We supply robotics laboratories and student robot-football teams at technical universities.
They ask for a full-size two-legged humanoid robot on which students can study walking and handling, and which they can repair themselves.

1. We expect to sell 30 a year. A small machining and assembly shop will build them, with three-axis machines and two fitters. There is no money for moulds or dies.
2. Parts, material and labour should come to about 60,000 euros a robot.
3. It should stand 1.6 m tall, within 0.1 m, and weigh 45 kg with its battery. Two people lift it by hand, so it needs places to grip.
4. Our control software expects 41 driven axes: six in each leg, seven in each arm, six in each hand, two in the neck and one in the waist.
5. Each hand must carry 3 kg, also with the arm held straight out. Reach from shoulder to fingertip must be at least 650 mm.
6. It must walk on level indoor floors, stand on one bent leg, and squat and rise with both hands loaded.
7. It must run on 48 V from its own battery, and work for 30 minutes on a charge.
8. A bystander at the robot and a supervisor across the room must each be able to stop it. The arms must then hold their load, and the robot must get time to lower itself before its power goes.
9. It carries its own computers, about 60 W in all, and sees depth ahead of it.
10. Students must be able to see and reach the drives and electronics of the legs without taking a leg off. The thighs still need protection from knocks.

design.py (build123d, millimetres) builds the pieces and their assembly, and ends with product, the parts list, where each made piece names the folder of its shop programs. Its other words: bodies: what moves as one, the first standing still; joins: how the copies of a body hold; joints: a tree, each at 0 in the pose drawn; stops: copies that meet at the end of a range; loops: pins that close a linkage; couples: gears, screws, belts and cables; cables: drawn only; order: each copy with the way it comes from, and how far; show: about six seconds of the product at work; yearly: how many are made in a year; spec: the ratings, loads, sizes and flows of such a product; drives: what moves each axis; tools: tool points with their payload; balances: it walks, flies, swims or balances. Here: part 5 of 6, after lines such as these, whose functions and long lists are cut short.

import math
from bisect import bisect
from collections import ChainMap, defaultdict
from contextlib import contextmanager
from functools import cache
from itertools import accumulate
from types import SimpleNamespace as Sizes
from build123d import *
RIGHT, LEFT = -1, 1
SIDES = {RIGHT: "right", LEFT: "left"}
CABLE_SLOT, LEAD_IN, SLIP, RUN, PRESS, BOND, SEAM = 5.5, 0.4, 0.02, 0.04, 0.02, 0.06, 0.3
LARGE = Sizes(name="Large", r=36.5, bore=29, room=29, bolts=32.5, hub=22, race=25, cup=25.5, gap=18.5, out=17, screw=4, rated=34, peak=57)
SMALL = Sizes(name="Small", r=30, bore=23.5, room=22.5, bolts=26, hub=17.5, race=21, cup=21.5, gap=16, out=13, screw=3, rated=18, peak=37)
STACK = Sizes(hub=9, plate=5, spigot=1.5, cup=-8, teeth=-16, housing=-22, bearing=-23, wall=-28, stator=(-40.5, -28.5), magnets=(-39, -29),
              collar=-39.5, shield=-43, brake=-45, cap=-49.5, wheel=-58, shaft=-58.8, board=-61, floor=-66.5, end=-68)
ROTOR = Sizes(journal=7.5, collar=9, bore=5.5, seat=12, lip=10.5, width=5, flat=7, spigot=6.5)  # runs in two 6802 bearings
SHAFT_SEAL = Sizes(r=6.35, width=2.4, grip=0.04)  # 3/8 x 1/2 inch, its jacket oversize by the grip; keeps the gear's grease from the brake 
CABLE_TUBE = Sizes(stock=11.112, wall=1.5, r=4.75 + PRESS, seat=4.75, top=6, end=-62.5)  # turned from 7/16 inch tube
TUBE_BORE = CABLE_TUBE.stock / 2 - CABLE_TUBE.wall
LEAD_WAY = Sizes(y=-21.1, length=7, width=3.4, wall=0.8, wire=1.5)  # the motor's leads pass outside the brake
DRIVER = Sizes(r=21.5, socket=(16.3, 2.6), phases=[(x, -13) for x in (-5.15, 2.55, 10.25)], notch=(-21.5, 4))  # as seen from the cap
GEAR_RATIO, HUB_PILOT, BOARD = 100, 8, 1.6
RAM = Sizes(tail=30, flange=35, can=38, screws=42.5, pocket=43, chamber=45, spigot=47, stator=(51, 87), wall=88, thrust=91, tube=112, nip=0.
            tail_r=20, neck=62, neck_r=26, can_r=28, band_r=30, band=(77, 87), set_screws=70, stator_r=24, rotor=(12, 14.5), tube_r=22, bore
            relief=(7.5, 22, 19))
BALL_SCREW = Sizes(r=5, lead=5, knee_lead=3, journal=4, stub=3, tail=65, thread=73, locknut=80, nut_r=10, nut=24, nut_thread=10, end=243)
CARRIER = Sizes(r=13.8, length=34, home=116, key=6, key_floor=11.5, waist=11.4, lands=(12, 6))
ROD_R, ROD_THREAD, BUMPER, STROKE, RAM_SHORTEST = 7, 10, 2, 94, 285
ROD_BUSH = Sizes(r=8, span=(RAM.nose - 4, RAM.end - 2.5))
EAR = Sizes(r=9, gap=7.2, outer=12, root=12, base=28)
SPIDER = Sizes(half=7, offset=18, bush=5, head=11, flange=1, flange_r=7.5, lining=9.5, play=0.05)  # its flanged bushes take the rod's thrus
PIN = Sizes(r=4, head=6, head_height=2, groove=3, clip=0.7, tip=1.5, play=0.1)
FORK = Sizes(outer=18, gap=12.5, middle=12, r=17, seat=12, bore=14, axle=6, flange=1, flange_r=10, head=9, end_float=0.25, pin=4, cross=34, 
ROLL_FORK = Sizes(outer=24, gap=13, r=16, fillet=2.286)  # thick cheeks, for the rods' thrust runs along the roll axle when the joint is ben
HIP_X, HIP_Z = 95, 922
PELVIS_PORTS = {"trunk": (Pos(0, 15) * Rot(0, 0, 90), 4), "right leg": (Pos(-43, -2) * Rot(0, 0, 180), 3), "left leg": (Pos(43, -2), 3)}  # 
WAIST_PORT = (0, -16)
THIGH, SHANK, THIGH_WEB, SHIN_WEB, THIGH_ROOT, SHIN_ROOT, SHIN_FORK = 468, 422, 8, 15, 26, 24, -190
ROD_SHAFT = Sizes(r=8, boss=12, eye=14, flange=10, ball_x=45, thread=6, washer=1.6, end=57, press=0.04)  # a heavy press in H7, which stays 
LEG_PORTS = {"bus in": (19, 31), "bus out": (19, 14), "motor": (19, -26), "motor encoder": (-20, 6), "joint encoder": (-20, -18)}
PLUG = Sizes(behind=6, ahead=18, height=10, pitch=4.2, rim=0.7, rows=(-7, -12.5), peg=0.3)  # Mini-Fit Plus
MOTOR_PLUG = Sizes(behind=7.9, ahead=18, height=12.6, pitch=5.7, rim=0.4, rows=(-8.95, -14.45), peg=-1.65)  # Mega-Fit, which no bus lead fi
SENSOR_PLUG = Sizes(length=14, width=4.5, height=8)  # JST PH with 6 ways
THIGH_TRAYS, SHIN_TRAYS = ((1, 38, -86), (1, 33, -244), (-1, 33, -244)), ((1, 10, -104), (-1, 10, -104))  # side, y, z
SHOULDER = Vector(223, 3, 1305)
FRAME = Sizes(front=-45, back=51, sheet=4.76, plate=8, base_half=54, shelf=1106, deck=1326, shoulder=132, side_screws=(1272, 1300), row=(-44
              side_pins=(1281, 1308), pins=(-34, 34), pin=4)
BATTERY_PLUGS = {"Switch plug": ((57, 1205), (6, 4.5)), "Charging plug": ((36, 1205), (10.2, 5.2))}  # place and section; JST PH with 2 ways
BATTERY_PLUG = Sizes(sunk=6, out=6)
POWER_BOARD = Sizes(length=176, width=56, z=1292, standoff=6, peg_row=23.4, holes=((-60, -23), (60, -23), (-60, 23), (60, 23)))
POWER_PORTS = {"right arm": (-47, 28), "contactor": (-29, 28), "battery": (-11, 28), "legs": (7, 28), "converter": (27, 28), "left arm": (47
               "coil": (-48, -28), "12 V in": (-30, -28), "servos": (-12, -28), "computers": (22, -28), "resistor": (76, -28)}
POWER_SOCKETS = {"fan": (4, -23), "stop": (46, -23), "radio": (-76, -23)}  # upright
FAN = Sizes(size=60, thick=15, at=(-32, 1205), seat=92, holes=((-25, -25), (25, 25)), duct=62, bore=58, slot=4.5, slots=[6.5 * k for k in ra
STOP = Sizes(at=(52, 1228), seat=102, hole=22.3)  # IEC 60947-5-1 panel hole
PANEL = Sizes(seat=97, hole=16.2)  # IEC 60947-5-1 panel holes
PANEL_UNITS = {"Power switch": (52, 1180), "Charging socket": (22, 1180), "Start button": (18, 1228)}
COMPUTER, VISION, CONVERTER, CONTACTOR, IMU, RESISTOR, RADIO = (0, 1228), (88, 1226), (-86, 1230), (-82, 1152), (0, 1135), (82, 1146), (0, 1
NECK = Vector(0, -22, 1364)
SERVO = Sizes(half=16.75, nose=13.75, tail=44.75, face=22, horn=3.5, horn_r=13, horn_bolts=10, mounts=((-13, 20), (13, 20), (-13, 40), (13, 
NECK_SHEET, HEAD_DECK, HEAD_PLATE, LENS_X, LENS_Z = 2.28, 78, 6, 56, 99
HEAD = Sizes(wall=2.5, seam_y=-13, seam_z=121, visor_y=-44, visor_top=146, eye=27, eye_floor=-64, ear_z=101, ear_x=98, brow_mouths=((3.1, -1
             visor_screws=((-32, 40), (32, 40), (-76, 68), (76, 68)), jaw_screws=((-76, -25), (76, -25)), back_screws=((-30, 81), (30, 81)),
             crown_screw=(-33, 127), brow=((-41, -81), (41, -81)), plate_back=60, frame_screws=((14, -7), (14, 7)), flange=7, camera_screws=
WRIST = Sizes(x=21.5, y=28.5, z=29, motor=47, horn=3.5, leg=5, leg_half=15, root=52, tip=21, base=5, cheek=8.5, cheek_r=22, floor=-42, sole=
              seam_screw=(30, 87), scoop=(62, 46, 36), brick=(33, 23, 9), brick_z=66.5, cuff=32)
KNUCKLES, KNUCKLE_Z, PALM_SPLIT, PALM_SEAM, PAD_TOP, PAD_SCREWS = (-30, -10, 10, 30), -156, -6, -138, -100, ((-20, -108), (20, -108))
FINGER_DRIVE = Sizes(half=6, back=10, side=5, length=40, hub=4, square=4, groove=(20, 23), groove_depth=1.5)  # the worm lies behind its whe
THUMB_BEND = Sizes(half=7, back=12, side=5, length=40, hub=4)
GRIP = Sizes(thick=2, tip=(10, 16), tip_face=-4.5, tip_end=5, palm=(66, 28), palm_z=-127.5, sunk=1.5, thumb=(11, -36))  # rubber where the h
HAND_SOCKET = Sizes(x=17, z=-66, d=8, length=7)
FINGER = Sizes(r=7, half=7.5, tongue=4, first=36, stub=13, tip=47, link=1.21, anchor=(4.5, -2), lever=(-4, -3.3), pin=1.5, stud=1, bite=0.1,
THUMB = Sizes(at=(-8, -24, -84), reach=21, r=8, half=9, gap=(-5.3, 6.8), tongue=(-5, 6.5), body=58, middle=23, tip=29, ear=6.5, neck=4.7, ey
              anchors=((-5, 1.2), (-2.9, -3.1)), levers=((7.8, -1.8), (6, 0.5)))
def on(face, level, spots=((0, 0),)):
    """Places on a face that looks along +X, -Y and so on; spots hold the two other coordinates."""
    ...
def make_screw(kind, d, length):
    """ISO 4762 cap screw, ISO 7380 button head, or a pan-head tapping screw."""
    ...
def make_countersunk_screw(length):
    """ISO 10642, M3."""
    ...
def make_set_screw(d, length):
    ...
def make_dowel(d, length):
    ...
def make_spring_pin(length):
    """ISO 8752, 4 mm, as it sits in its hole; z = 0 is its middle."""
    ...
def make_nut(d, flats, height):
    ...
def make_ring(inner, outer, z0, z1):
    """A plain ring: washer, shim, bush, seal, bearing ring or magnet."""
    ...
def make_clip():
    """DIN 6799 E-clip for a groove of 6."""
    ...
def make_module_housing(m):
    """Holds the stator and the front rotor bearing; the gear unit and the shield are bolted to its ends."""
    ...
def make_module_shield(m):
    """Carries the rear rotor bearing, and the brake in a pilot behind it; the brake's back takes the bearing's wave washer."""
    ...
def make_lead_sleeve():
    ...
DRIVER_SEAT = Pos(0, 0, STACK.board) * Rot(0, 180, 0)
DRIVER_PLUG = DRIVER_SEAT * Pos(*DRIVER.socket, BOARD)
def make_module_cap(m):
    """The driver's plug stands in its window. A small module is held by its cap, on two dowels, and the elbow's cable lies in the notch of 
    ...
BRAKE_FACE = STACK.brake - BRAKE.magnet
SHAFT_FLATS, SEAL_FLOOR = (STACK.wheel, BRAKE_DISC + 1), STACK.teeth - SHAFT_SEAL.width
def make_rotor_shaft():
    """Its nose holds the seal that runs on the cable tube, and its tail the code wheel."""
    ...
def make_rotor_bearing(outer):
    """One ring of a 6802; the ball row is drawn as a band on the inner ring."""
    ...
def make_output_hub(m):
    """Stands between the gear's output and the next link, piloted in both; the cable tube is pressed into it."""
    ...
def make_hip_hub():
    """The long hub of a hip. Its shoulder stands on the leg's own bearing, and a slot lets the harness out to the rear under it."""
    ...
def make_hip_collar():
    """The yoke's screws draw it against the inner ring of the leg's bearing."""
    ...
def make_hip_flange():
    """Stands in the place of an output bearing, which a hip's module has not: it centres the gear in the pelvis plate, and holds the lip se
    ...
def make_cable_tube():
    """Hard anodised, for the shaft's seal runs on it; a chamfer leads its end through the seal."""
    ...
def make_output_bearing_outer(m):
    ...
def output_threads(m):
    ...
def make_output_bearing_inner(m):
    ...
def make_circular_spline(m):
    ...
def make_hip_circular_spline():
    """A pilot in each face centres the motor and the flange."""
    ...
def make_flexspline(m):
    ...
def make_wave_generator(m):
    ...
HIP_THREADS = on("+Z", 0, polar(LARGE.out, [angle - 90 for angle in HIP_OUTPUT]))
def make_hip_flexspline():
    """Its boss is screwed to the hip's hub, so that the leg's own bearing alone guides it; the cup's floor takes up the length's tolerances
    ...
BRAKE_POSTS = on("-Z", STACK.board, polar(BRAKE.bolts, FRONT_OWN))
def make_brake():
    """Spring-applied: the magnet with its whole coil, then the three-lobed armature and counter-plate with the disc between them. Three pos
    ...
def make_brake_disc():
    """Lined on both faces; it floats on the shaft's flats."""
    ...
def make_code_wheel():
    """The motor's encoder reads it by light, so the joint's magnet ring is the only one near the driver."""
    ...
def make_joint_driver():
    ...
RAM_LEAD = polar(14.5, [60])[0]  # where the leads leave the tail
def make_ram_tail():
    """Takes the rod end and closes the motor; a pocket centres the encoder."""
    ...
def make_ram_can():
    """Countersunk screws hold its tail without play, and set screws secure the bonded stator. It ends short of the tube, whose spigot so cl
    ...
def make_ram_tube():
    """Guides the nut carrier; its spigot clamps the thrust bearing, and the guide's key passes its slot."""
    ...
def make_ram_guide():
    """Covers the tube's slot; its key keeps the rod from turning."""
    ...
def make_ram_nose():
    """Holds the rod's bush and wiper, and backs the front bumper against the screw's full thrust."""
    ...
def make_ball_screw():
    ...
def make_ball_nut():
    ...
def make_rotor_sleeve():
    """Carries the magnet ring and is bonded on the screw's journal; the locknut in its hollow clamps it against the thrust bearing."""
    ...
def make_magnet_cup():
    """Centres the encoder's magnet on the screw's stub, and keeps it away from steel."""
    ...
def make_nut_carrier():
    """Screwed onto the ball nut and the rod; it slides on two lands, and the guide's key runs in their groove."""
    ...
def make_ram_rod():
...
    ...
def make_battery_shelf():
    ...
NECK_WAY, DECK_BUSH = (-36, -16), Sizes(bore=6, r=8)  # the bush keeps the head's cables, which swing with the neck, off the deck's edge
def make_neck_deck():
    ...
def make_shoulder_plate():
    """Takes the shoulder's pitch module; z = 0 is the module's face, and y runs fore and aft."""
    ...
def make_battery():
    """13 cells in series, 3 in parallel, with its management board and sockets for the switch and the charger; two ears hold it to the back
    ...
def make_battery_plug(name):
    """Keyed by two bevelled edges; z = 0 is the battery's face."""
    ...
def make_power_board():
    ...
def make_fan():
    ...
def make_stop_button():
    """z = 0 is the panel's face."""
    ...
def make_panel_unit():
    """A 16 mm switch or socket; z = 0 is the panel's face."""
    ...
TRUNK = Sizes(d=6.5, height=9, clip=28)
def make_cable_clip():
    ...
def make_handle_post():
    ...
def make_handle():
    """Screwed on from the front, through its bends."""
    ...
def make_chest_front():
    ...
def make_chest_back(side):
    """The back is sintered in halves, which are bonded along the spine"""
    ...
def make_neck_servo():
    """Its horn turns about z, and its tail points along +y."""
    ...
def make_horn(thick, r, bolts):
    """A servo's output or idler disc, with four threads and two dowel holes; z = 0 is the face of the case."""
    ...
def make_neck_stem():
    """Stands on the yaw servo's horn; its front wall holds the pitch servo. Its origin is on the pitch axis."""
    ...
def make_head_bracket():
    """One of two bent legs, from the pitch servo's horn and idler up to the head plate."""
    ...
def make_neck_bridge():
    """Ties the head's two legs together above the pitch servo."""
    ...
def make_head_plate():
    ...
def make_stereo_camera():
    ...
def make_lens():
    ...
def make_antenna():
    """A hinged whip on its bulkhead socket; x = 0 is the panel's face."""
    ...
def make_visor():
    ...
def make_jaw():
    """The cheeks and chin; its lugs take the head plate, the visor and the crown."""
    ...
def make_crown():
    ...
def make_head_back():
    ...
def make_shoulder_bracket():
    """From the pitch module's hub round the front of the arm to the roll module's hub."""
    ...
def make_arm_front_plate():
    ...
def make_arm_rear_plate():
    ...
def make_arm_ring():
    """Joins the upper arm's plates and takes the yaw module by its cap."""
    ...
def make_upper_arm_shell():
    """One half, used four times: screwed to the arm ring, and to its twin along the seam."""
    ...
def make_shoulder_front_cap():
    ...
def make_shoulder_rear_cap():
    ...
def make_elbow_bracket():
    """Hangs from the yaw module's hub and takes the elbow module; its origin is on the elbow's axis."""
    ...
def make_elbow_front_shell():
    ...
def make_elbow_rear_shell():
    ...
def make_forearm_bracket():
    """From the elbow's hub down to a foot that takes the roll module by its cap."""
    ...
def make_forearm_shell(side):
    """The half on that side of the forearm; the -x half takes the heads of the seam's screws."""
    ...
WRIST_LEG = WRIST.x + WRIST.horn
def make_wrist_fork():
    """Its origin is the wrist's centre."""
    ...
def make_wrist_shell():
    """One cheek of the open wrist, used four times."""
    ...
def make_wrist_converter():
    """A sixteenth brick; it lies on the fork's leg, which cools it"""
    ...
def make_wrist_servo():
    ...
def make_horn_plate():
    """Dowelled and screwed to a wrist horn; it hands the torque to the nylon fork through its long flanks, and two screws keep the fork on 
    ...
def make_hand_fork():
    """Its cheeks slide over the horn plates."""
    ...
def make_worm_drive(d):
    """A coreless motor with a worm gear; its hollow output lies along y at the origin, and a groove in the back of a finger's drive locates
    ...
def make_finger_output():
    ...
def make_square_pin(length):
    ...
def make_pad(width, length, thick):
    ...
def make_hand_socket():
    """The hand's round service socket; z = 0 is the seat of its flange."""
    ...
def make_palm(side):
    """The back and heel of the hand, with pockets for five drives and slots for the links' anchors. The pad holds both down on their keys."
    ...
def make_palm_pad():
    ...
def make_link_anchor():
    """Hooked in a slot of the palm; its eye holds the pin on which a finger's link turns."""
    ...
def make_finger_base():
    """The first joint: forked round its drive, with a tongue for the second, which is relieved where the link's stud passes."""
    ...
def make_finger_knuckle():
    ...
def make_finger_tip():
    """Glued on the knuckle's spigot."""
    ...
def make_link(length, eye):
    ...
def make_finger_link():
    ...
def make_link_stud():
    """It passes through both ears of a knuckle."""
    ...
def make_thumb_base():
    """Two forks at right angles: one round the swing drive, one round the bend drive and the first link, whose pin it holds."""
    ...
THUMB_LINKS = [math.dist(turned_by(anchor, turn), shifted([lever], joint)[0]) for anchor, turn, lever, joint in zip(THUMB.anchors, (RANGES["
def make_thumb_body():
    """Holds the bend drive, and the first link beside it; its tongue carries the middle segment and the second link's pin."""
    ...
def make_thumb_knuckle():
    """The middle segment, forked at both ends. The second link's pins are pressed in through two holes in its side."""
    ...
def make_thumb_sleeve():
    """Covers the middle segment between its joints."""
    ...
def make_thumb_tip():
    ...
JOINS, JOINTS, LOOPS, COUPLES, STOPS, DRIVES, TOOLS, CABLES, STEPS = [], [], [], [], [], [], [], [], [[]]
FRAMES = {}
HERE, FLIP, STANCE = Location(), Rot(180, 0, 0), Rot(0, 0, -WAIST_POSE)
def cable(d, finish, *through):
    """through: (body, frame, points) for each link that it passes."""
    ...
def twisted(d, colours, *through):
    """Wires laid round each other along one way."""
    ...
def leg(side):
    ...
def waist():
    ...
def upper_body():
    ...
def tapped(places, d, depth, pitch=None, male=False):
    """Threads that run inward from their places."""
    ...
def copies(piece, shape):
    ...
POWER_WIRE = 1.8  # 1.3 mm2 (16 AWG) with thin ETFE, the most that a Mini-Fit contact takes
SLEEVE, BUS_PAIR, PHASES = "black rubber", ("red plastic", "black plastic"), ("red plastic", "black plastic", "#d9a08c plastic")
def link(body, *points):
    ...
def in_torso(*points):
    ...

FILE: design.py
def module_leads(body, at, tapped):
    """The motor's three phases, the brake's lead, and the branch from the cable in the bore to the driver's plug."""
    v = LEAD_WAY.y
    for k, ((x, y), colour) in enumerate(zip(DRIVER.phases, PHASES)):
        u = (1 - k) * (LEAD_WAY.wire + 0.1)
        cable(LEAD_WAY.wire, colour, (body, at, [(u, v, STACK.stator[0]), (u, v, STACK.brake), (u, v, BRAKE_FACE), (u - 0.35 * (x + u), v + 1.6, BRAKE_FACE - 3.5),
                                                 (u - 0.8 * (x + u), y - 2.8, STACK.board + 1.3), (-x, y, STACK.board)]))
    x, y = DRIVER.notch
    cable(1.2, SLEEVE, (body, at * DRIVER_SEAT, [(x + 3.5, y, STACK.board - BRAKE_FACE), (x + 2.4, y, -3.5), (x + 0.9, y, 0), (x + 0.8, y, BOARD + 0.4), (x + 2.4, y, BOARD + 1.5)]))
    if tapped:
        top, reach = SENSOR_PLUG.height, DRIVER.socket[0]
        cable(2.6, SLEEVE, (body, at * DRIVER_PLUG, [(0, 0, top), (-3, -0.4, top + 1.3), (8 - reach, -1.4, top + 1.3), (3.8 - reach, -2.2, top - 2), (2 - reach, -2.6, 2)]))


def backward(body, frame, points):
    return body, frame, points[::-1]


def from_board(body, side, z, port):
    """The first points of a lead that leaves a leg driver's plug."""
    (x, y), plug = LEG_PORTS[port], MOTOR_PLUG if port == "motor" else PLUG
    side_entry = [(x + plug.ahead + run, y, plug.height / 2 + rise) for run, rise in ((0, 0), (5, 1))]
    return body, FRAMES[body, side, z], [(x, y, SENSOR_PLUG.height), (x, y, SENSOR_PLUG.height + 4)] if "encoder" in port else side_entry


def to_board(*where):
    return backward(*from_board(*where))


def actuator_leads(name, board, *between):
    """Three phases and the encoder's lead, from an actuator's tail to its driver."""
    x, y = RAM_LEAD
    way = [(x, y, z) for z in range(RAM.chamber, RAM.tail - 5, -6)]
    twisted(POWER_WIRE, PHASES, link(f"{name} case", *way, (x, y + 6, RAM.tail - 13)), link(board[0], *between), to_board(*board, "motor"))
    cable(1.5, SLEEVE, link(f"{name} case", *[(x + 2.4, y, z) for _, _, z in way], (x + 3, y + 5, RAM.tail - 17)),
          link(board[0], *[(u + 5 * board[1], v, w) for u, v, w in between]), to_board(*board, "motor encoder"))


def on_pelvis_board(at, *points):
    return "pelvis", FRAMES["pelvis board"] * at, points


def from_pelvis(port):
    """The first points of a cable that leaves a plug of the pelvis board."""
    return on_pelvis_board(PELVIS_PORTS[port][0], *[(PLUG.ahead + run, 0, PLUG.height / 2) for run in (0, 5)])


def leg_harness(side):
    word = SIDES[side]
    hip, thigh, shin, foot = (f"{word} {name}" for name in ("hip yoke", "thigh", "shin", "foot"))
    upper, plus, minus = ((thigh, s, z) for s, _, z in THIGH_TRAYS)
    shin_plus, shin_minus = ((shin, s, z) for s, _, z in SHIN_TRAYS)
    loop = [(side * x, y, z) for x, y, z in ((98, 60, 1010), (118, 39, 1045), (114, 26, 1066), (102, 9, 1070), (HIP_X, 0, 1054), (HIP_X, 0, 1040), (HIP_X, 0, 990))]
    cable(6, SLEEVE, from_pelvis(f"{word} leg"), ("pelvis", STANCE, loop), link(hip, (0, 0, 58), (0, 4, 47), (0, 14, 39), (0, 26, 37.4), (2, 40, 32), (9, 45, 8)),
          link(thigh, (14, 34, 2), (22, 38, -14), (42, 62, -27), (47, 88, -42)), to_board(*upper, "bus in"))
    twisted(POWER_WIRE, 2 * BUS_PAIR, from_board(*upper, "bus out"), link(thigh, (52, 88, -92), (52, 82, -140), (48, 82, -192)), to_board(*plus, "bus in"))
    twisted(POWER_WIRE, 2 * BUS_PAIR, from_board(*plus, "bus out"), link(thigh, (54, 82, -218), (57, 62, -188), (44, 26, -180), (24, 6, -182), (0, -2, -182), (-24, 6, -182), (-46, 26, -182), (-58, 56, -222), (-55, 82, -264)),
            to_board(*minus, "bus in"))
    twisted(POWER_WIRE, 2 * BUS_PAIR, from_board(*minus, "bus out"), link(thigh, (-48, 90, -272), (-46, 76, -310), (-38, 52, -365), (-30, 38, -430)), link(shin, (-30, 38, -14), (-46, 58, -52), (-62, 60, -96), (-63, 58, -126)),
            to_board(*shin_minus, "bus in"))
    twisted(POWER_WIRE, 2 * BUS_PAIR, from_board(*shin_minus, "bus out"), link(shin, (-46, 60, -100), (-36, 68, -72), (-18, 72, -60), (22, 72, -60), (46, 66, -64)), to_board(*shin_plus, "bus in"))

    actuator_leads(f"{word} knee actuator", upper, (4, 146, -42), (30, 134, -44), (44, 112, -70), (45, 94, -104))
    for word_end, board, s in (("B", plus, 1), ("A", minus, -1)):
        actuator_leads(f"{word} hip actuator {word_end}", board, (s * 52, 10, -308), (s * 56, 44, -302), (s * 50, 88, -262 - s * 24))
    for word_end, board, s in (("B", shin_plus, 1), ("A", shin_minus, -1)):
        actuator_leads(f"{word} ankle actuator {word_end}", board, (s * 58, 102, -116), (s * 70, 84, -106 - s * 12), (s * 66, 66, -104 - s * 22))

    cable(2, BUS_PAIR[0], link(thigh, (22, 0, -20), (24, 3, -27), (42, 14, -27), (54, 18, -56), (55, 18, -94)), to_board(*upper, "joint encoder"))
    cable(2, BUS_PAIR[0], link(hip, (0, ROLL_FORK.outer + 7, 12), (-5, 39, 6), (-12, 41, -14)), link(thigh, (-17, 32, -6), (-21, 26, -60), (-17, 20, -125), (-24, 15, -168), (-46, 13, -188), (-55, 13, -214)),
          to_board(*minus, "joint encoder"))
    cable(2, BUS_PAIR[0], link(shin, (22, 0, -20), (26, 10, -30), (30, 24, -8)), link(thigh, (34, 10, -420), (44, 20, -340), (54, 20, -300), (55, 15, -274)), to_board(*plus, "joint encoder"))
    twisted(1.6, BUS_PAIR, link(shin, (22, 0, 20 - SHANK), (22, 4, -380), (20, 12, -300), (22, 20, -215), (36, 6, -176), (56, -4, -164), (64, -7, -136)), to_board(*shin_plus, "joint encoder"))
    twisted(1.6, BUS_PAIR, link(foot, (-10, -ROLL_FORK.outer - 4, -12), (-19, -29, -4), (-28, -22, 18)), link(shin, (-26, 0, -395), (-20, 14, -300), (-22, 20, -215), (-40, 4, -176), (-62, -4, -150), (-65, -7, -100)),
            to_board(*shin_minus, "joint encoder"))


def from_power(port):
    """The first points of a lead that leaves a terminal or an upright socket of the power board."""
    (x, y), face = (POWER_PORTS | POWER_SOCKETS)[port], PLATE_BACK + POWER_BOARD.standoff + BOARD
    if port in POWER_SOCKETS:
        return [(x, face + rise, POWER_BOARD.z - y) for rise in (7, 11)]
    return [(x, face + 5, POWER_BOARD.z - y - math.copysign(run, y)) for run in (0, 4)]

def arm_harness(side):
    word, s = SIDES[side], side
    bracket = FRAMES[f"{word} shoulder"] * Rot(0, 0 if side == LEFT else 180, 0)
    cable(4, SLEEVE, in_torso(*from_power(f"{word} arm"), (s * 66, 72, 1246), (s * 84, 62, 1256), (s * 86, 48, 1271), (s * 70, 38, 1272), (s * 50, 24, 1280), (s * 44, 7, 1297),
                              (s * 56, SHOULDER.Y, SHOULDER.Z), (s * 64, SHOULDER.Y, SHOULDER.Z), (s * 120, SHOULDER.Y, SHOULDER.Z)),
          (f"{word} shoulder", bracket, [(-84, 0, 0), (-72, -5, 0), (-67, -18, 0), (-67, -37, 0), (-62, -47, 0), (-52, -49.5, 0), (-15, -49.5, 0), (-4, -48.5, 0), (0, -42, 0), (0, -34, 0)]),
          link(f"{word} upper arm", (0, 31, 0), (0, 41, -4), (0, 45, -16), (0, 44, -34), (0, 38, -47), (0, 20, -62), (0, 3, -98), (0, 0, -122)),
          link(f"{word} elbow link", (0, 7, 52), (-3, 7, 41), (-14, 7, 34), (-30, 3, 33), (-39, 0, 32.4), (-44.4, 0, 28.8), (-48.4, 0, 23), (-48.6, 0, 12), (-45.5, 0, 3), (-35, 0, 0)),
          link(f"{word} forearm", (30, 0, 0), (40, 0, -4), (44, 1, -15), (41, 3, -30), (33, 4, -40), (18, 6, -52), (3, 7, -65), (0, 7, -80), (0, 7, -140)),
          link(f"{word} wrist fork", (0, 0, 88), (3, 0, 79), (10, 2, 75), (WRIST_LEG - WRIST.brick[2], 3, 74)))
    # Both wrist leads lie in loops, with 15 to spare at the ends of their travel.
    cable(3, SLEEVE, link(f"{word} wrist fork", (WRIST_LEG - WRIST.brick[2], -9, 68), (4, -13, 72), (-12, -10, 74), (-18, 2, 69), (-12, 12, 62)), link(f"{word} wrist servo", (-2, 8, 56), (0, 0, WRIST.motor)))
    hand = f"{word} hand"
    cable(3, SLEEVE, link(f"{word} wrist servo", (0, -18, -WRIST.z), (0, -19, -34)),
          link(hand, (s * 6, -14, -39.5), (s * 10, 0, -40), (s * 4, 12, -40), (-s * 3, 7, -40), (s, 0, -45), (s * 4, 0, -60), (s * 5, 0, -84), (s * 4, 0, -108)))
    for y in KNUCKLES:
        cable(1.2, BUS_PAIR[0], link(hand, (s * 3, 0, -106), (s, math.copysign(6, y), -113.5), (0, y, -114), (0, y + math.copysign(4, y), KNUCKLE_Z + FINGER_DRIVE.length)))
    z = HAND_SOCKET.z
    cable(1.2, BUS_PAIR[0], link(hand, (s * 3, 2, z - 10), (s * 4, 1, z - 3), (s * 7, 0, z), (s * (HAND_SOCKET.x - HAND_SOCKET.length), 0, z)))
    z = THUMB.at[2]
    cable(1.2, BUS_PAIR[0], link(hand, (s * 3, 1, -108), (s * 4, 3, z - 12), (s * 4.5, 3, z - 3), (s * 2, 3, z)))
    cable(1.2, BUS_PAIR[1], link(hand, (s * 3, -1, -108), (s * 4.5, -1, z - 8), (s * 4.5, -6, z), (s * 4.5, -22, z), (s * 3, -34, z)), link(f"{word} thumb", (s * 12, 3, -1), (s * 10.5, 5, -8), (s * 5, 5, -9.6)))


def harness():
    back = PLATE_BACK + 3
    cable(7, BUS_PAIR[0], in_torso(*from_power("battery"), (-11, 69, 1236), (-11, 66, 1220), (-11, back, 1217)))
    cable(7, BUS_PAIR[0], in_torso(*from_power("contactor"), (-46, 68, 1230), (-84, 68, 1198), (-110, 60, 1165), (-110, 34, 1154), (-94, 14, 1152), (-82, 3, 1152)))
    cable(2.5, SLEEVE, in_torso(*from_power("coil"), (-58, 72, 1326), (-72, 80, 1304), (-86, 83, 1276), (-99, 75, 1246), (-112, 62, 1204), (-119, 52, 1180), (-114, 34, 1166), (-96, 14, 1162), (-84, 3, 1162)))
    cable(4, BUS_PAIR[0], in_torso(*from_power("converter"), (0, 78, 1243), (-50, 78, 1243), (-78, 66, 1236), (-86, 52, 1232), (-86, 43, 1232)))
    cable(4, "yellow plastic", in_torso(*from_power("12 V in"), (-34, 78, 1327), (-62, 84, 1306), (-76, 85, 1276), (-87, 77, 1255), (-92, 58, 1248), (-92, 43, 1246)))
    cable(3, "yellow plastic", in_torso(*from_power("computers"), (30, 77, 1327), (68, 78, 1306), (88, 72, 1262), (92, 55, 1245), (92, 43, 1242)))
    cable(5, SLEEVE, in_torso(*from_power("computers"), (34, 81, 1325), (76, 77, 1302), (93, 68, 1282), (91, 51, 1277), (70, 44, 1276), (54, 26, 1266), (36, 0, 1264), (24, -40, 1268), (24, PLATE_FRONT, 1268)))
    cable(4, "blue plastic", in_torso((71, -30, 1262), (58, -30, 1264), (38, -38, 1274), (32, PLATE_FRONT, 1275)))
    cable(3, SLEEVE, in_torso((0, -56, 1147), (0, -58, 1160), (0, -62, 1174)))
    # Every lead to the back shell lies in a loop and ends in a plug: the shell is drawn 150 away, and a hand then unplugs it.
    for (x, z), depth, y in ((STOP.at, STOP.seat - 28, 90), (PANEL_UNITS["Start button"], PANEL.seat - 20, 95)):
        cable(2.5, SLEEVE, in_torso(*from_power("stop"), (50, y - 3, 1311), (72, y, 1301), (78, y, 1286), (62, y, 1279), (30, y, 1284), (14, y, 1276), (20, y - 2, 1262), (x - 2, y - 10, 1254),
                                    (x + 4, 69, 1244), (x, 67, 1232), (x, depth, z)))
    cable(2.5, SLEEVE, in_torso(*from_power("radio"), (-84, 81, 1298), (-92, 82, 1276), (-102, 73, 1248), (-116, 62, 1204), (-120, 48, 1176), (-106, 0, 1134), (-78, -38, 1098), (-72, -54, 1094), (-50, -58, 1090),
                                (-26, -57, RADIO[1])))
    cable(4, BUS_PAIR[0], in_torso(*from_power("resistor"), (86, 72, 1320), (91, 77, 1296), (102, 70, 1250), (112, 62, 1204), (119, 50, 1180), (112, 14, 1160), (90, -16, 1148), (RESISTOR[0], -29, RESISTOR[1])))
    cable(2, BUS_PAIR[0], in_torso(*from_power("fan"), (0, 88, 1311), (-22, 93, 1302), (-52, 94, 1294), (-60, 94, 1276), (-44, 95, 1266), (-14, 95, 1272), (-2, 94, 1262), (-8, 90, 1248), (-20, 86, 1242),
                                   (-20, 86, FAN.at[1] + FAN.size / 2)))
    for d, unit, plug in ((2, "Power switch", "Switch plug"), (3, "Charging socket", "Charging plug")):
        (x, z), (u, w) = PANEL_UNITS[unit], BATTERY_PLUGS[plug][0]
        cable(d, BUS_PAIR[0], in_torso((x, PANEL.seat - 20, z), (x - 1, 69, z - 7), (x - 5, 66, z - 30), (x - 5, 66, z - 58), (x + 5, 66, z - 69), (x + 15, 66, z - 58), (x + 15, 68, z - 20),
                                       (u + 2, 73, w - 14), (u, 71, w - 3), (u, back + BATTERY_PLUG.out, w)))
    cable(TRUNK.d, SLEEVE, in_torso(*from_power("legs"), (6, 68, 1200), (0, 70, 1116), (0, 64, 1096), (0, 46, 1089), (0, 34, 1089), (0, 22, 1089), (0, 5, 1081), (0, 0, 1064), (0, 0, 1056)),
          ("pelvis", STANCE, [(0, 0, 1000), (0, 0, 976), (0, 6, 963), (0, 22, 959), (0, 48, 955), (0, 63, 951)]), backward(*from_pelvis("trunk")))
    cable(2.6, SLEEVE, on_pelvis_board(Pos(WAIST_PORT), (0, 0, SENSOR_PLUG.height), (-2, 2, 14), (-14, 22, 16)), ("pelvis", STANCE, [(-17, 74, 966), (-16, 56, 961), (-16, 16, 963)]),
          ("pelvis", FRAMES["waist module"] * DRIVER_PLUG, [(0, 0, SENSOR_PLUG.height + 5), (0, 0, SENSOR_PLUG.height)]))

    x, y = NECK_WAY
    cable(3, SLEEVE, in_torso(*from_power("servos"), (-20, 74, 1328), (-44, 74, 1327), (-66, 79, 1318), (-92, 70, 1285), (-90, 51, 1278), (-66, 42, 1276), (-24, 40, 1284), (-8, 32, 1290), (-6, NECK.Y + SERVO.tail, 1292)))
    cable(3, SLEEVE, in_torso((-SERVO.half, 6, 1290), (-28, 2, 1294), (x + 3, y + 3, 1312), (x + 2, y + 2, 1330)), link("neck", (-46, 4, -16), (-50, 6, 2), (-40, 22, 8), (-SERVO.face, 30, 4)))
    for d, s, end in ((4.5, 0, [(-10, 12, 98), (-10, -32, LENS_Z)]), (1.4, -1, [(-30, 22, 96), (-70, 2, 101), (9 - HEAD.ear_x, 0, 101)]), (1.4, 1, [(14, 26, 96), (70, 2, 101), (HEAD.ear_x - 9, 0, 101)])):
        way = 3.2 * s  # the camera's cable comes from the vision computer, and both antennas' from the motion computer's radio
        start = [(-26 + 2 * way, PLATE_FRONT, 1270), (-28 + 2 * way, -41, 1274), (-34 + way, -28, 1291)] if s else [(80, 36, 1268), (66, 40, 1275), (36, 36, 1266), (-12, 32, 1265), (-34, 12, 1282)]
        cable(d, SLEEVE, in_torso(*start, (x + way, y - 2, 1308), (x + way, y - 2, 1328)),
              link("neck", (-45, -4 + way, -17), (-52, -8 + way, 0)), link("head", (-42, -6 + way, 20), (-33, 10 + way, 46), (-27, 23 + way, 61), (-17 + way, 28, 73), (-12 + way, 28, 84), *end))
    for side in SIDES:
        arm_harness(side)
        leg_harness(side)


if __name__ == "__main__":
    waist()
    leg(RIGHT)
    leg(LEFT)
    upper_body()
    harness()
    assembly = Compound(children=[
        *copies("Large housing", make_module_housing(LARGE)),  # Large housing
        *copies("Large shield", make_module_shield(LARGE)),  # Large shield
        *copies("Large cap", make_module_cap(LARGE)),  # Large cap
        *copies("Large hub", make_output_hub(LARGE)),  # Large hub
        *copies("Large output bearing outer", make_output_bearing_outer(LARGE)),  # Large output bearing outer
        *copies("Large output bearing inner", make_output_bearing_inner(LARGE)),  # Large output bearing inner
        *copies("Large circular spline", make_circular_spline(LARGE)),  # Large circular spline
        *copies("Large flexspline", make_flexspline(LARGE)),  # Large flexspline
        *copies("Large wave generator", make_wave_generator(LARGE)),  # Large wave generator
        *copies("Large lip seal", make_ring(LARGE.hub, LARGE.hub + 2.5, 0.5, 3)),  # Large lip seal
        *copies("Large stator", make_ring(LARGE.gap, LARGE.bore - BOND / 2, *STACK.stator)),  # Large stator
        *copies("Large rotor", make_ring(ROTOR.collar + BOND / 2, LARGE.gap - 0.5, *STACK.magnets)),  # Large rotor
        *copies("Small housing", make_module_housing(SMALL)),  # Small housing
        *copies("Small shield", make_module_shield(SMALL)),  # Small shield
        *copies("Small cap", make_module_cap(SMALL)),  # Small cap
        *copies("Small hub", make_output_hub(SMALL)),  # Small hub
        *copies("Small output bearing outer", make_output_bearing_outer(SMALL)),  # Small output bearing outer
        *copies("Small output bearing inner", make_output_bearing_inner(SMALL)),  # Small output bearing inner
        *copies("Small circular spline", make_circular_spline(SMALL)),  # Small circular spline
        *copies("Small flexspline", make_flexspline(SMALL)),  # Small flexspline
        *copies("Small wave generator", make_wave_generator(SMALL)),  # Small wave generator
        *copies("Small lip seal", make_ring(SMALL.hub, SMALL.hub + 2.5, 0.5, 3)),  # Small lip seal
        *copies("Small stator", make_ring(SMALL.gap, SMALL.bore - BOND / 2, *STACK.stator)),  # Small stator
        *copies("Small rotor", make_ring(ROTOR.collar + BOND / 2, SMALL.gap - 0.5, *STACK.magnets)),  # Small rotor
        *copies("Hip circular spline", make_hip_circular_spline()),  # Hip circular spline
        *copies("Hip flexspline", make_hip_flexspline()),  # Hip flexspline
        *copies("Hip wave generator", make_wave_generator(LARGE)),  # Hip wave generator
        *copies("Hip flange", make_hip_flange()),  # Hip flange
        *copies("Shaft seal", make_ring(CABLE_TUBE.r, SHAFT_SEAL.r + SHAFT_SEAL.grip, SEAL_FLOOR, STACK.teeth)),  # Shaft seal
        *copies("Lead sleeve", make_lead_sleeve()),  # Lead sleeve
        *copies("Hub liner", make_ring(TUBE_BORE, CABLE_TUBE.r, CABLE_TUBE.top, STACK.hub + 2)),  # Hub liner
        *copies("Cap grommet", make_ring(6, HUB_PILOT - SLIP, STACK.end, STACK.floor)),  # Cap grommet
        *copies("Power switch", make_panel_unit()),  # Power switch
        *copies("Start button", make_panel_unit()),  # Start button
        *copies("Charging socket", make_panel_unit()),  # Charging socket
        *copies("Panel nut", make_nut(16, 19, 3)),  # Panel nut
        *copies("Cable clip", make_cable_clip()),  # Cable clip
        *copies("Hip hub", make_hip_hub()),  # Hip hub
        *copies("Hip bearing outer", make_hip_bearing(outer=True)),  # Hip bearing outer
        *copies("Hip bearing inner", make_hip_bearing(outer=False)),  # Hip bearing inner
        *copies("Hip collar", make_hip_collar()),  # Hip collar
        *copies("Hip retainer", make_hip_retainer()),  # Hip retainer
        *copies("Rotor shaft", make_rotor_shaft()),  # Rotor shaft
        *copies("Cable tube", make_cable_tube()),  # Cable tube
        *copies("Joint driver", make_joint_driver()),  # Joint driver
        *copies("Module plug", make_sensor_plug()),  # Module plug
        *copies("Rotor bearing outer", make_rotor_bearing(outer=True)),  # Rotor bearing outer
        *copies("Rotor bearing inner", make_rotor_bearing(outer=False)),  # Rotor bearing inner
        *copies("Wave washer", make_ring(10, ROTOR.seat - 0.1, STACK.brake, STACK.collar - ROTOR.width)),  # Wave washer
        *copies("Brake", make_brake()),  # Brake
        *copies("Brake disc", make_brake_disc()),  # Brake disc
        *copies("Code wheel", make_code_wheel()),  # Code wheel
        *copies("Output encoder ring", make_ring(CABLE_TUBE.r + BOND / 2, 7.5, STACK.board + 0.4, STACK.shaft - 0.3)),  # Output encoder ring
        *copies("Actuator tail", make_ram_tail()),  # Actuator tail
        *copies("Actuator can", make_ram_can()),  # Actuator can
        *copies("Actuator tube", make_ram_tube()),  # Actuator tube
        *copies("Actuator guide", make_ram_guide()),  # Actuator guide
        *copies("Actuator nose", make_ram_nose()),  # Actuator nose
        *copies("Rod bush", make_ring(ROD_R + RUN, ROD_BUSH.r, *ROD_BUSH.span)),  # Rod bush
        *copies("Nut carrier", make_nut_carrier()),  # Nut carrier
        *copies("Actuator rod", make_ram_rod()),  # Actuator rod
        *copies("Rotor sleeve", make_rotor_sleeve()),  # Rotor sleeve
        *copies("Magnet cup", make_magnet_cup()),  # Magnet cup
        *copies("Clevis", make_clevis(PIN.r)),  # Clevis
        *copies("Knee clevis", make_clevis(SPIDER.bush)),  # Knee clevis
        *copies("Spider", make_spider()),  # Spider
        *copies("Short pin", make_pin(2 * EAR.outer)),  # Short pin
        *copies("Long pin", make_pin(2 * FORK.outer)),  # Long pin
        *copies("Bumper", make_ring(8, RAM.bore_r - 0.4, 0, BUMPER)),  # Bumper
        *copies("Ball screw", make_ball_screw()),  # Ball screw
        *copies("Ball nut", make_ball_nut()),  # Ball nut
        *copies("Fine ball screw", make_ball_screw()),  # Fine ball screw
        *copies("Fine ball nut", make_ball_nut()),  # Fine ball nut
        *copies("Actuator stator", make_ring(RAM.rotor[1] + 0.5, RAM.stator_r - BOND / 2, *RAM.stator)),  # Actuator stator
        *copies("Actuator rotor", make_ring(RAM.rotor[0] + BOND / 2, RAM.rotor[1], RAM.stator[0] + 3, RAM.stator[1] - 3)),  # Actuator rotor
        *copies("Thrust bearing outer", make_ring(9.5, RAM.thrust_r, RAM.thrust, RAM.tube - 1)),  # Thrust bearing outer
        *copies("Thrust bearing inner", make_ring(BALL_SCREW.journal, 9.45, RAM.thrust, RAM.tube - 1)),  # Thrust bearing inner
        *copies("Motor encoder", make_ring(0, 10, RAM.pocket, RAM.chamber)),  # Motor encoder
        *copies("Encoder magnet", make_ring(0, 3, 0, 2)),  # Encoder magnet
        *copies("Rod wiper", make_ring(ROD_R, 10, RAM.end - 2.5, RAM.end)),  # Rod wiper
        *copies("Rod end", make_rod_end()),  # Rod end
        *copies("Rod end ball", make_rod_end_ball()),  # Rod end ball
        *copies("Short bush", make_ring(PIN.r, SPIDER.bush, -SPIDER.half, SPIDER.half)),  # Short bush
        *copies("Long bush", make_ring(PIN.r, SPIDER.bush, -FORK.middle, FORK.middle)),  # Long bush
        *copies("Ear bush", make_ring(PIN.r, SPIDER.bush, EAR.gap, EAR.outer)),  # Ear bush
        *copies("Pin clip", make_clip()),  # Pin clip
        *copies("Thin nut M8", make_nut(8, 13, 4)),  # Thin nut M8
        *copies("Thin nut M6", make_nut(6, 10, 3)),  # Thin nut M6
        *copies("Rod washer", make_ring(3.2, 5.5, 0, ROD_SHAFT.washer)),  # Rod washer
        *copies("Pivot bush", make_pivot_bush(FORK)),  # Pivot bush
        *copies("Roll bush", make_pivot_bush(ROLL_FORK)),  # Roll bush
        *copies("Spider bush", make_spider_bush()),  # Spider bush
        *copies("Axle washer", make_ring(3.2, FORK.head, 0, 2)),  # Axle washer
        *copies("Joint encoder", make_joint_encoder()),  # Joint encoder
        *copies("Axle", make_axle(FORK)),  # Axle
        *copies("Roll axle", make_axle(ROLL_FORK)),  # Roll axle
        *copies("Rod shaft", make_rod_shaft()),  # Rod shaft
        *copies("Pelvis plate", make_pelvis_plate()),  # Pelvis plate
        *copies("Waist housing", make_waist_housing()),  # Waist housing
        *copies("Waist disc", make_waist_disc()),  # Waist disc
        *copies("Waist collar", make_waist_collar()),  # Waist collar
        *copies("Torso base", make_torso_base()),  # Torso base
        *copies("Battery shelf", make_battery_shelf()),  # Battery shelf
        *copies("Neck deck", make_neck_deck()),  # Neck deck
        *copies("Deck bush", make_ring(DECK_BUSH.bore, DECK_BUSH.r, -FRAME.plate, 0)),  # Deck bush
        *copies("Shoulder plate", make_shoulder_plate()),  # Shoulder plate
        *copies("Front plate", make_front_plate()),  # Front plate
        *copies("Back plate", make_back_plate()),  # Back plate
        *copies("Neck stem", make_neck_stem()),  # Neck stem
        *copies("Head plate", make_head_plate()),  # Head plate
        *copies("Arm front plate", make_arm_front_plate()),  # Arm front plate
        *copies("Arm rear plate", make_arm_rear_plate()),  # Arm rear plate
        *copies("Arm ring", make_arm_ring()),  # Arm ring
        *copies("Handle post", make_handle_post()),  # Handle post
        *copies("Foot plate", make_foot_plate()),  # Foot plate
        *copies("Hip yoke", make_hip_yoke()),  # Hip yoke
        *copies("Ankle yoke", make_ankle_yoke()),  # Ankle yoke
        *copies("Cross", make_cross()),  # Cross
        *copies("Thigh frame", make_thigh_frame()),  # Thigh frame
        *copies("Shin beam", make_shin_beam()),  # Shin beam
        *copies("Rocker", make_rocker()),  # Rocker
        *copies("Coupler", make_coupler()),  # Coupler
        *copies("Shoulder bracket", make_shoulder_bracket()),  # Shoulder bracket
        *copies("Elbow bracket", make_elbow_bracket()),  # Elbow bracket
        *copies("Forearm bracket", make_forearm_bracket()),  # Forearm bracket
        *copies("Wrist fork", make_wrist_fork()),  # Wrist fork
        *copies("Handle", make_handle()),  # Handle
        *copies("Head bracket", make_head_bracket()),  # Head bracket
        *copies("Neck bridge", make_neck_bridge()),  # Neck bridge
        *copies("Cage spine", make_cage_spine()),  # Cage spine
        *copies("Cage guard", make_cage_guard()),  # Cage guard
        *copies("Cage loop", make_cage_loop()),  # Cage loop
        *copies("Cage tail", make_cage_tail()),  # Cage tail
        *copies("Upper arm shell", make_upper_arm_shell()),  # Upper arm shell
        *copies("Shoulder front cap", make_shoulder_front_cap()),  # Shoulder front cap
        *copies("Shoulder rear cap", make_shoulder_rear_cap()),  # Shoulder rear cap
        *copies("Elbow front shell", make_elbow_front_shell()),  # Elbow front shell
        *copies("Elbow rear shell", make_elbow_rear_shell()),  # Elbow rear shell
        *copies("Wrist shell", make_wrist_shell()),  # Wrist shell
        *copies("Hand fork", make_hand_fork()),  # Hand fork
        *copies("Finger base", make_finger_base()),  # Finger base
        *copies("Finger knuckle", make_finger_knuckle()),  # Finger knuckle
        *copies("Thumb knuckle", make_thumb_knuckle()),  # Thumb knuckle
        *copies("Jaw", make_jaw()),  # Jaw
        *copies("Crown", make_crown()),  # Crown
        *copies("Board tray", make_board_tray()),  # Board tray
        *copies("Palm pad", make_palm_pad()),  # Palm pad
        *copies("Finger tip", make_finger_tip()),  # Finger tip
        *copies("Thumb base", make_thumb_base()),  # Thumb base
        *copies("Thumb body", make_thumb_body()),  # Thumb body
        *copies("Thumb tip", make_thumb_tip()),  # Thumb tip
        *copies("Visor", make_visor()),  # Visor
        *copies("Head back", make_head_back()),  # Head back
        *copies("Forearm shell A", make_forearm_shell(1)),  # Forearm shell A
        *copies("Forearm shell B", make_forearm_shell(-1)),  # Forearm shell B
        *copies("Left palm", make_palm(LEFT)),  # Left palm
        *copies("Right palm", make_palm(RIGHT)),  # Right palm
        *copies("Right chest back", make_chest_back(RIGHT)),  # Right chest back
        *copies("Left chest back", make_chest_back(LEFT)),  # Left chest back
        *copies("Chest front", make_chest_front()),  # Chest front
        *copies("Toe cover", make_toe_cover()),  # Toe cover
        *copies("Heel cover", make_heel_cover()),  # Heel cover
        *copies("Sole", make_sole()),  # Sole
        *copies("Finger pad", make_pad(2 * FINGER.half, 20, 3)),  # Finger pad
        *copies("Tip pad", make_pad(*GRIP.tip, GRIP.thick)),  # Tip pad
        *copies("Palm grip", make_pad(*GRIP.palm, GRIP.thick)),  # Palm grip
        *copies("Finger link", make_finger_link()),  # Finger link
        *copies("Thumb link", make_link(THUMB_LINKS[0], THUMB.eye)),  # Thumb link
        *copies("Thumb tip link", make_link(THUMB_LINKS[1], THUMB.eye)),  # Thumb tip link
        *copies("Thumb sleeve", make_thumb_sleeve()),  # Thumb sleeve
        *copies("Link anchor", make_link_anchor()),  # Link anchor
        *copies("Horn plate", make_horn_plate()),  # Horn plate
        *copies("Leg driver", make_leg_driver()),  # Leg driver
        *copies("Power board", make_power_board()),  # Power board
        *copies("Pelvis board", make_pelvis_board()),  # Pelvis board
        *copies("Motion computer", make_unit("Motion computer")),  # Motion computer
        *copies("Vision computer", make_unit("Vision computer")),  # Vision computer
        *copies("Inertial sensor", make_unit("Inertial sensor")),  # Inertial sensor
        *copies("Converter", make_unit("Converter")),  # Converter
        *copies("Contactor", make_unit("Contactor")),  # Contactor
        *copies("Radio stop", make_unit("Radio stop")),  # Radio stop
        *copies("Braking resistor", make_unit("Braking resistor")),  # Braking resistor
        *copies("Battery", make_battery()),  # Battery
        *copies("Switch plug", make_battery_plug("Switch plug")),  # Switch plug
        *copies("Charging plug", make_battery_plug("Charging plug")),  # Charging plug
        *copies("Fan", make_fan()),  # Fan
        *copies("Stop button", make_stop_button()),  # Stop button
        *copies("Stop button nut", make_nut(22, 27, 5)),  # Stop button nut
        *copies("Board spacer", make_ring(1.6, 3, 0, POWER_BOARD.standoff)),  # Board spacer
        *copies("Neck servo", make_neck_servo()),  # Neck servo
        *copies("Neck horn", make_horn(SERVO.horn, SERVO.horn_r, SERVO.horn_bolts)),  # Neck horn
        *copies("Wrist servo", make_wrist_servo()),  # Wrist servo
        *copies("Wrist horn", make_horn(WRIST.horn, SERVO.horn_r, SERVO.horn_bolts)),  # Wrist horn
        *copies("Wrist converter", make_wrist_converter()),  # Wrist converter
        *copies("Stereo camera", make_stereo_camera()),  # Stereo camera
        *copies("Lens", make_lens()),  # Lens
        *copies("Antenna", make_antenna()),  # Antenna
        *copies("Antenna nut", make_nut(6.35, 8, 2)),  # Antenna nut
        *copies("Finger drive", make_worm_drive(FINGER_DRIVE)),  # Finger drive
        *copies("Thumb drive", make_worm_drive(THUMB_BEND)),  # Thumb drive
        *copies("Thumb drive output", make_finger_output()),  # Thumb drive output
        *copies("Finger drive output", make_finger_output()),  # Finger drive output
        *copies("Grooved pin 3x14", make_dowel(3, 14)),  # Grooved pin 3x14
        *copies("Hand socket", make_hand_socket()),  # Hand socket
        *copies("Square pin", make_square_pin(2 * FINGER.half)),  # Square pin
        *copies("Long square pin", make_square_pin(2 * THUMB.half)),  # Long square pin
        *copies("Grooved pin 3x18", make_dowel(3, 18)),  # Grooved pin 3x18
        *copies("Grooved pin 2x18", make_dowel(2, 18)),  # Grooved pin 2x18
        *copies("Grooved pin 2x10", make_dowel(2, 10)),  # Grooved pin 2x10
        *copies("Grooved pin 2x4", make_dowel(2, 4)),  # Grooved pin 2x4
        *copies("Dowel 2.5x6", make_dowel(2.5, 6)),  # Dowel 2.5x6
        *copies("Dowel 2x4", make_dowel(2, 4)),  # Dowel 2x4
        *copies("Spring pin 4x24", make_spring_pin(24)),  # Spring pin 4x24
        *copies("Spring pin 4x10", make_spring_pin(10)),  # Spring pin 4x10
        *copies("Dowel 6x10", make_dowel(6, 10)),  # Dowel 6x10
        *copies("Dowel 4x16", make_dowel(4, 16)),  # Dowel 4x16
        *copies("Dowel 3x8", make_dowel(3, 8)),  # Dowel 3x8
        *copies("Link stud", make_link_stud()),  # Link stud
        *copies("Power plug", make_power_plug(3)),  # Power plug
        *copies("Trunk plug", make_power_plug(4)),  # Trunk plug

        *copies("Motor plug", make_power_plug(2, MOTOR_PLUG)),  # Motor plug
        *copies("Sensor plug", make_sensor_plug()),  # Sensor plug
        *copies("Screw M3x25", make_screw("ISO4762", 3, 25)),  # Screw M3x25
        *copies("Screw M2.5x16", make_screw("ISO4762", 2.5, 16)),  # Screw M2.5x16
        *copies("Screw M3x30", make_screw("ISO4762", 3, 30)),  # Screw M3x30
        *copies("Screw M3x35", make_screw("ISO4762", 3, 35)),  # Screw M3x35
        *copies("Screw M4x14", make_screw("ISO4762", 4, 14)),  # Screw M4x14
        *copies("Screw M4x20", make_screw("ISO4762", 4, 20)),  # Screw M4x20
        *copies("Screw M4x50", make_screw("ISO4762", 4, 50)),  # Screw M4x50
        *copies("Button screw M6x12", make_screw("ISO7380", 6, 12)),  # Button screw M6x12
        *copies("Screw M2.5x12", make_screw("ISO4762", 2.5, 12)),  # Screw M2.5x12
        *copies("Screw M3x16", make_screw("ISO4762", 3, 16)),  # Screw M3x16
        *copies("Screw M3x14", make_screw("ISO4762", 3, 14)),  # Screw M3x14
        *copies("Set screw M3x4", make_set_screw(3, 4)),  # Set screw M3x4
        *copies("Countersunk screw M3x8", make_countersunk_screw(8)),  # Countersunk screw M3x8
        *copies("Button screw M3x8", make_screw("ISO7380", 3, 8)),  # Button screw M3x8
        *copies("Button screw M3x10", make_screw("ISO7380", 3, 10)),  # Button screw M3x10
        *copies("Screw M2.5x8", make_screw("ISO4762", 2.5, 8)),  # Screw M2.5x8
        *copies("Screw M3x10", make_screw("ISO4762", 3, 10)),  # Screw M3x10
        *copies("Tapping screw 2.2x6.5", make_screw("TAPPING", 2.2, 6.5)),  # Tapping screw 2.2x6.5
        *copies("Screw M5x12", make_screw("ISO4762", 5, 12)),  # Screw M5x12
        *copies("Screw M5x16", make_screw("ISO4762", 5, 16)),  # Screw M5x16
        *copies("Button screw M6x16", make_screw("ISO7380", 6, 16)),  # Button screw M6x16
        *copies("Screw M2.5x10", make_screw("ISO4762", 2.5, 10)),  # Screw M2.5x10
        *copies("Button screw M4x12", make_screw("ISO7380", 4, 12)),  # Button screw M4x12
        *copies("Screw M4x12", make_screw("ISO4762", 4, 12)),  # Screw M4x12
        *copies("Screw M4x8", make_screw("ISO4762", 4, 8)),  # Screw M4x8
        *copies("Screw M3x12", make_screw("ISO4762", 3, 12)),  # Screw M3x12
        *copies("Screw M3x8", make_screw("ISO4762", 3, 8)),  # Screw M3x8
        *copies("Screw M3x5", make_screw("ISO4762", 3, 5)),  # Screw M3x5
        *copies("Screw M2.5x5", make_screw("ISO4762", 2.5, 5)),  # Screw M2.5x5
        *copies("Tapping screw 2.2x13", make_screw("TAPPING", 2.2, 13)),  # Tapping screw 2.2x13
        *copies("Tapping screw 2.2x9.5", make_screw("TAPPING", 2.2, 9.5)),  # Tapping screw 2.2x9.5
        *copies("Screw M3x40", make_screw("ISO4762", 3, 40)),  # Screw M3x40
        *copies("Screw M3x20", make_screw("ISO4762", 3, 20)),  # Screw M3x20
        *copies("Button screw M2.5x8", make_screw("ISO7380", 2.5, 8)),  # Button screw M2.5x8
        *copies("Button screw M3x6", make_screw("ISO7380", 3, 6)),  # Button screw M3x6
        *copies("Screw M6x45", make_screw("ISO4762", 6, 45)),  # Screw M6x45
        *copies("Tapping screw 2.2x22", make_screw("TAPPING", 2.2, 22)),  # Tapping screw 2.2x22
        *copies("Button screw M3x12", make_screw("ISO7380", 3, 12)),  # Button screw M3x12
    ])


def both(joint, angle):
    return {f"{word} {joint}": angle for word in SIDES.values()}


def stride(word, hip, knee, ankle):
    out = -hip / 8
    return {f"{word} hip pitch": hip, f"{word} knee": knee, f"{word} ankle pitch": ankle, f"{word} hip yaw": out, f"{word} hip roll": out, f"{word} ankle roll": -out}


def show(*moves):
    pose = {drive["joint"]: 0 for drive in DRIVES}
    return [{"move": (pose := pose | dict(ChainMap(*changes))), "seconds": seconds} for seconds, *changes in moves]


product = {
    "name": "Biped humanoid robot",
    "yearly": 30,
    "pieces": {
        "Large housing": {"folder": "large_housing", "material": "aluminium 6061-T6", "finish": "black anodised"},
        "Large shield": {"folder": "large_shield", "material": "aluminium 6061-T6", "finish": "black anodised"},
        "Large cap": {"folder": "large_cap", "material": "aluminium 6061-T6", "finish": "black anodised"},
        "Large hub": {"folder": "large_hub", "material": "aluminium 7075-T6", "finish": "black anodised"},
        "Large output bearing outer": {"bought": "flat strain wave reducer size 20, 100:1, with crossed-roller output bearing", "finish": "steel", "grams": 112},
        "Large output bearing inner": {"bought": "flat strain wave reducer size 20, 100:1, with crossed-roller output bearing", "finish": "steel", "grams": 95, "threads": tapped(output_threads(LARGE), LARGE.screw, -STACK.cup)},
        "Large circular spline": {"bought": "flat strain wave reducer size 20, 100:1, with crossed-roller output bearing", "finish": "blackened steel", "grams": 170},
        "Large flexspline": {"bought": "flat strain wave reducer size 20, 100:1, with crossed-roller output bearing", "finish": "steel", "grams": 34},
        "Large wave generator": {"bought": "flat strain wave reducer size 20, 100:1, with crossed-roller output bearing", "finish": "steel", "grams": 48},
        "Large lip seal": {"bought": "radial lip seal 44 x 49 x 2.5", "finish": "black rubber", "material": "rubber NBR", "grams": 2},
        "Large stator": {"bought": "frameless brushless motor 58 x 12, 48 V, 0.5 N m rated, 1.2 N m peak", "finish": "copper", "grams": 110},
        "Large rotor": {"bought": "frameless brushless motor 58 x 12, 48 V, 0.5 N m rated, 1.2 N m peak", "finish": "steel", "grams": 44},
        "Small housing": {"folder": "small_housing", "material": "aluminium 6061-T6", "finish": "black anodised"},
        "Small shield": {"folder": "small_shield", "material": "aluminium 6061-T6", "finish": "black anodised"},
        "Small cap": {"folder": "small_cap", "material": "aluminium 6061-T6", "finish": "black anodised"},
        "Small hub": {"folder": "small_hub", "material": "aluminium 7075-T6", "finish": "black anodised"},
        "Small output bearing outer": {"bought": "flat strain wave reducer size 17, 100:1, with crossed-roller output bearing", "finish": "steel", "grams": 66},
        "Small output bearing inner": {"bought": "flat strain wave reducer size 17, 100:1, with crossed-roller output bearing", "finish": "steel", "grams": 65, "threads": tapped(output_threads(SMALL), SMALL.screw, -STACK.cup)},
        "Small circular spline": {"bought": "flat strain wave reducer size 17, 100:1, with crossed-roller output bearing", "finish": "blackened steel", "grams": 105},
        "Small flexspline": {"bought": "flat strain wave reducer size 17, 100:1, with crossed-roller output bearing", "finish": "steel", "grams": 24},
        "Small wave generator": {"bought": "flat strain wave reducer size 17, 100:1, with crossed-roller output bearing", "finish": "steel", "grams": 32},
        "Small lip seal": {"bought": "radial lip seal 35 x 40 x 2.5", "finish": "black rubber", "material": "rubber NBR", "grams": 2},
        "Small stator": {"bought": "frameless brushless motor 47 x 12, 48 V, 0.27 N m rated, 0.7 N m peak", "finish": "copper", "grams": 68},
        "Small rotor": {"bought": "frameless brushless motor 47 x 12, 48 V, 0.27 N m rated, 0.7 N m peak", "finish": "steel", "grams": 30},
        "Hip circular spline": {"bought": "flat strain wave reducer size 20, 100:1, component set without bearing, with tapped output boss", "finish": "blackened steel", "grams": 164},
        "Hip flexspline": {"bought": "flat strain wave reducer size 20, 100:1, component set without bearing, with tapped output boss", "finish": "steel", "grams": 102, "threads": tapped(HIP_THREADS, LARGE.screw, -STACK.cup)},
        "Hip wave generator": {"bought": "flat strain wave reducer size 20, 100:1, component set without bearing, with tapped output boss", "finish": "steel", "grams": 48},
        "Hip flange": {"folder": "hip_flange", "material": "aluminium 6061-T6", "finish": "black anodised"},
        "Shaft seal": {"bought": "spring-energised PTFE rotary lip seal 3/8 x 1/2 x 3/32 inch", "finish": "dark grey plastic", "material": "PTFE", "grams": 0.3},
        "Lead sleeve": {"bought": "oval insulating cable bush 7 x 3.4 x 3.5", "finish": "black plastic", "material": "PA6", "grams": 0.1},
        "Hub liner": {"bought": "insulating cable bush 8.1 x 9.5 x 5", "finish": "black plastic", "material": "PA6", "grams": 0.1},
        "Cap grommet": {"bought": "cable grommet 12 x 16 x 1.5", "finish": "black rubber", "material": "rubber NBR", "grams": 0.3},
        "Power switch": {"bought": "latching push switch 16 mm, 60 V 1 A", "finish": "chrome", "grams": 12, "threads": tapped(on("+Z", 0), 16, 12, 1, male=True)},
        "Start button": {"bought": "momentary push button 16 mm, 1 NO, 24 V 1 A", "finish": "chrome", "grams": 12, "threads": tapped(on("+Z", 0), 16, 12, 1, male=True)},
        "Charging socket": {"bought": "two-pole charging socket 16 mm, 60 V 7 A, shrouded", "finish": "chrome", "grams": 12, "threads": tapped(on("+Z", 0), 16, 12, 1, male=True)},
        "Panel nut": {"bought": "panel nut M16 x 1", "finish": "chrome", "grams": 2, "threads": tapped(on("+Z", 3), 16, 3, 1)},
        "Cable clip": {"bought": "adhesive cable clip for 6.5 mm", "finish": "black plastic", "material": "PA6", "grams": 1},
        "Hip hub": {"folder": "hip_hub", "material": "aluminium 7075-T6", "finish": "black anodised"},
        "Hip bearing outer": {"bought": "sealed crossed-roller bearing 50 x 80 x 13, 21 kN static", "finish": "steel", "grams": 155},
        "Hip bearing inner": {"bought": "sealed crossed-roller bearing 50 x 80 x 13, 21 kN static", "finish": "steel", "grams": 135},
        "Hip collar": {"folder": "hip_collar", "material": "aluminium 6061-T6", "finish": "black anodised"},
        "Hip retainer": {"folder": "hip_retainer", "material": "aluminium 6061-T6", "finish": "black anodised"},
        "Rotor shaft": {"folder": "rotor_shaft", "material": "alloy steel 42CrMo4", "finish": "steel"},
        "Cable tube": {"folder": "cable_tube", "material": "aluminium 6061-T6", "finish": "aluminium"},
        "Joint driver": {"folder": "joint_driver", "material": "FR4", "finish": "green plastic"},
        "Module plug": {"bought": "JST PH socket with keyed plug, 6 ways, 2 A a way", "finish": "white plastic", "grams": 0.6},
        "Rotor bearing outer": {"bought": "sealed deep-groove ball bearing, 15 x 24 x 5", "finish": "steel", "grams": 4},
        "Rotor bearing inner": {"bought": "sealed deep-groove ball bearing, 15 x 24 x 5", "finish": "steel", "grams": 3},
        "Wave washer": {"bought": "bearing preload wave washer 20 x 24, free height 1.5", "finish": "steel", "material": "spring steel", "grams": 0.5},
        "Brake": {"bought": "spring-applied holding brake 40 x 14 with floating disc, 0.35 N m, 48 V, 10 W to pull in and 1 W to hold", "finish": "zinc steel", "grams": 62, "threads": tapped(BRAKE_POSTS, 2.5, 5)},
        "Brake disc": {"bought": "spring-applied holding brake 40 x 14 with floating disc, 0.35 N m, 48 V, 10 W to pull in and 1 W to hold", "finish": "dark grey plastic", "grams": 3},
        "Code wheel": {"bought": "reflective code wheel 13 x 23.6 x 0.8 with index", "finish": "aluminium", "grams": 1},
        "Output encoder ring": {"bought": "two-pole magnetic encoder ring 9.5 x 15", "finish": "dark grey plastic", "grams": 1},
        "Actuator tail": {"folder": "actuator_tail", "material": "aluminium 6061-T6", "finish": "black anodised", "threads": tapped(on("-Z", RAM.tail), 8, RAM.pocket - RAM.tail)},
        "Actuator can": {"folder": "actuator_can", "material": "aluminium 6061-T6", "finish": "black anodised"},
        "Actuator tube": {"folder": "actuator_tube", "material": "aluminium 6061-T6", "finish": "black anodised"},
        "Actuator guide": {"folder": "actuator_guide", "material": "aluminium 6061-T6", "finish": "black anodised"},
        "Actuator nose": {"folder": "actuator_nose", "material": "aluminium 6061-T6", "finish": "black anodised"},
        "Rod bush": {"bought": "wrapped PTFE-lined bush 14 x 16, cut to 6.5", "finish": "bronze", "grams": 2},
        "Nut carrier": {"folder": "nut_carrier", "material": "phosphor bronze", "finish": "bronze", "threads": tapped(on("-Z", CARRIER.home), 2 * BALL_SCREW.nut_r, BALL_SCREW.nut_thread + 2, 1)
                                + tapped(on("+Z", CARRIER.home + CARRIER.length), 2 * ROD_R, ROD_THREAD, 1)},
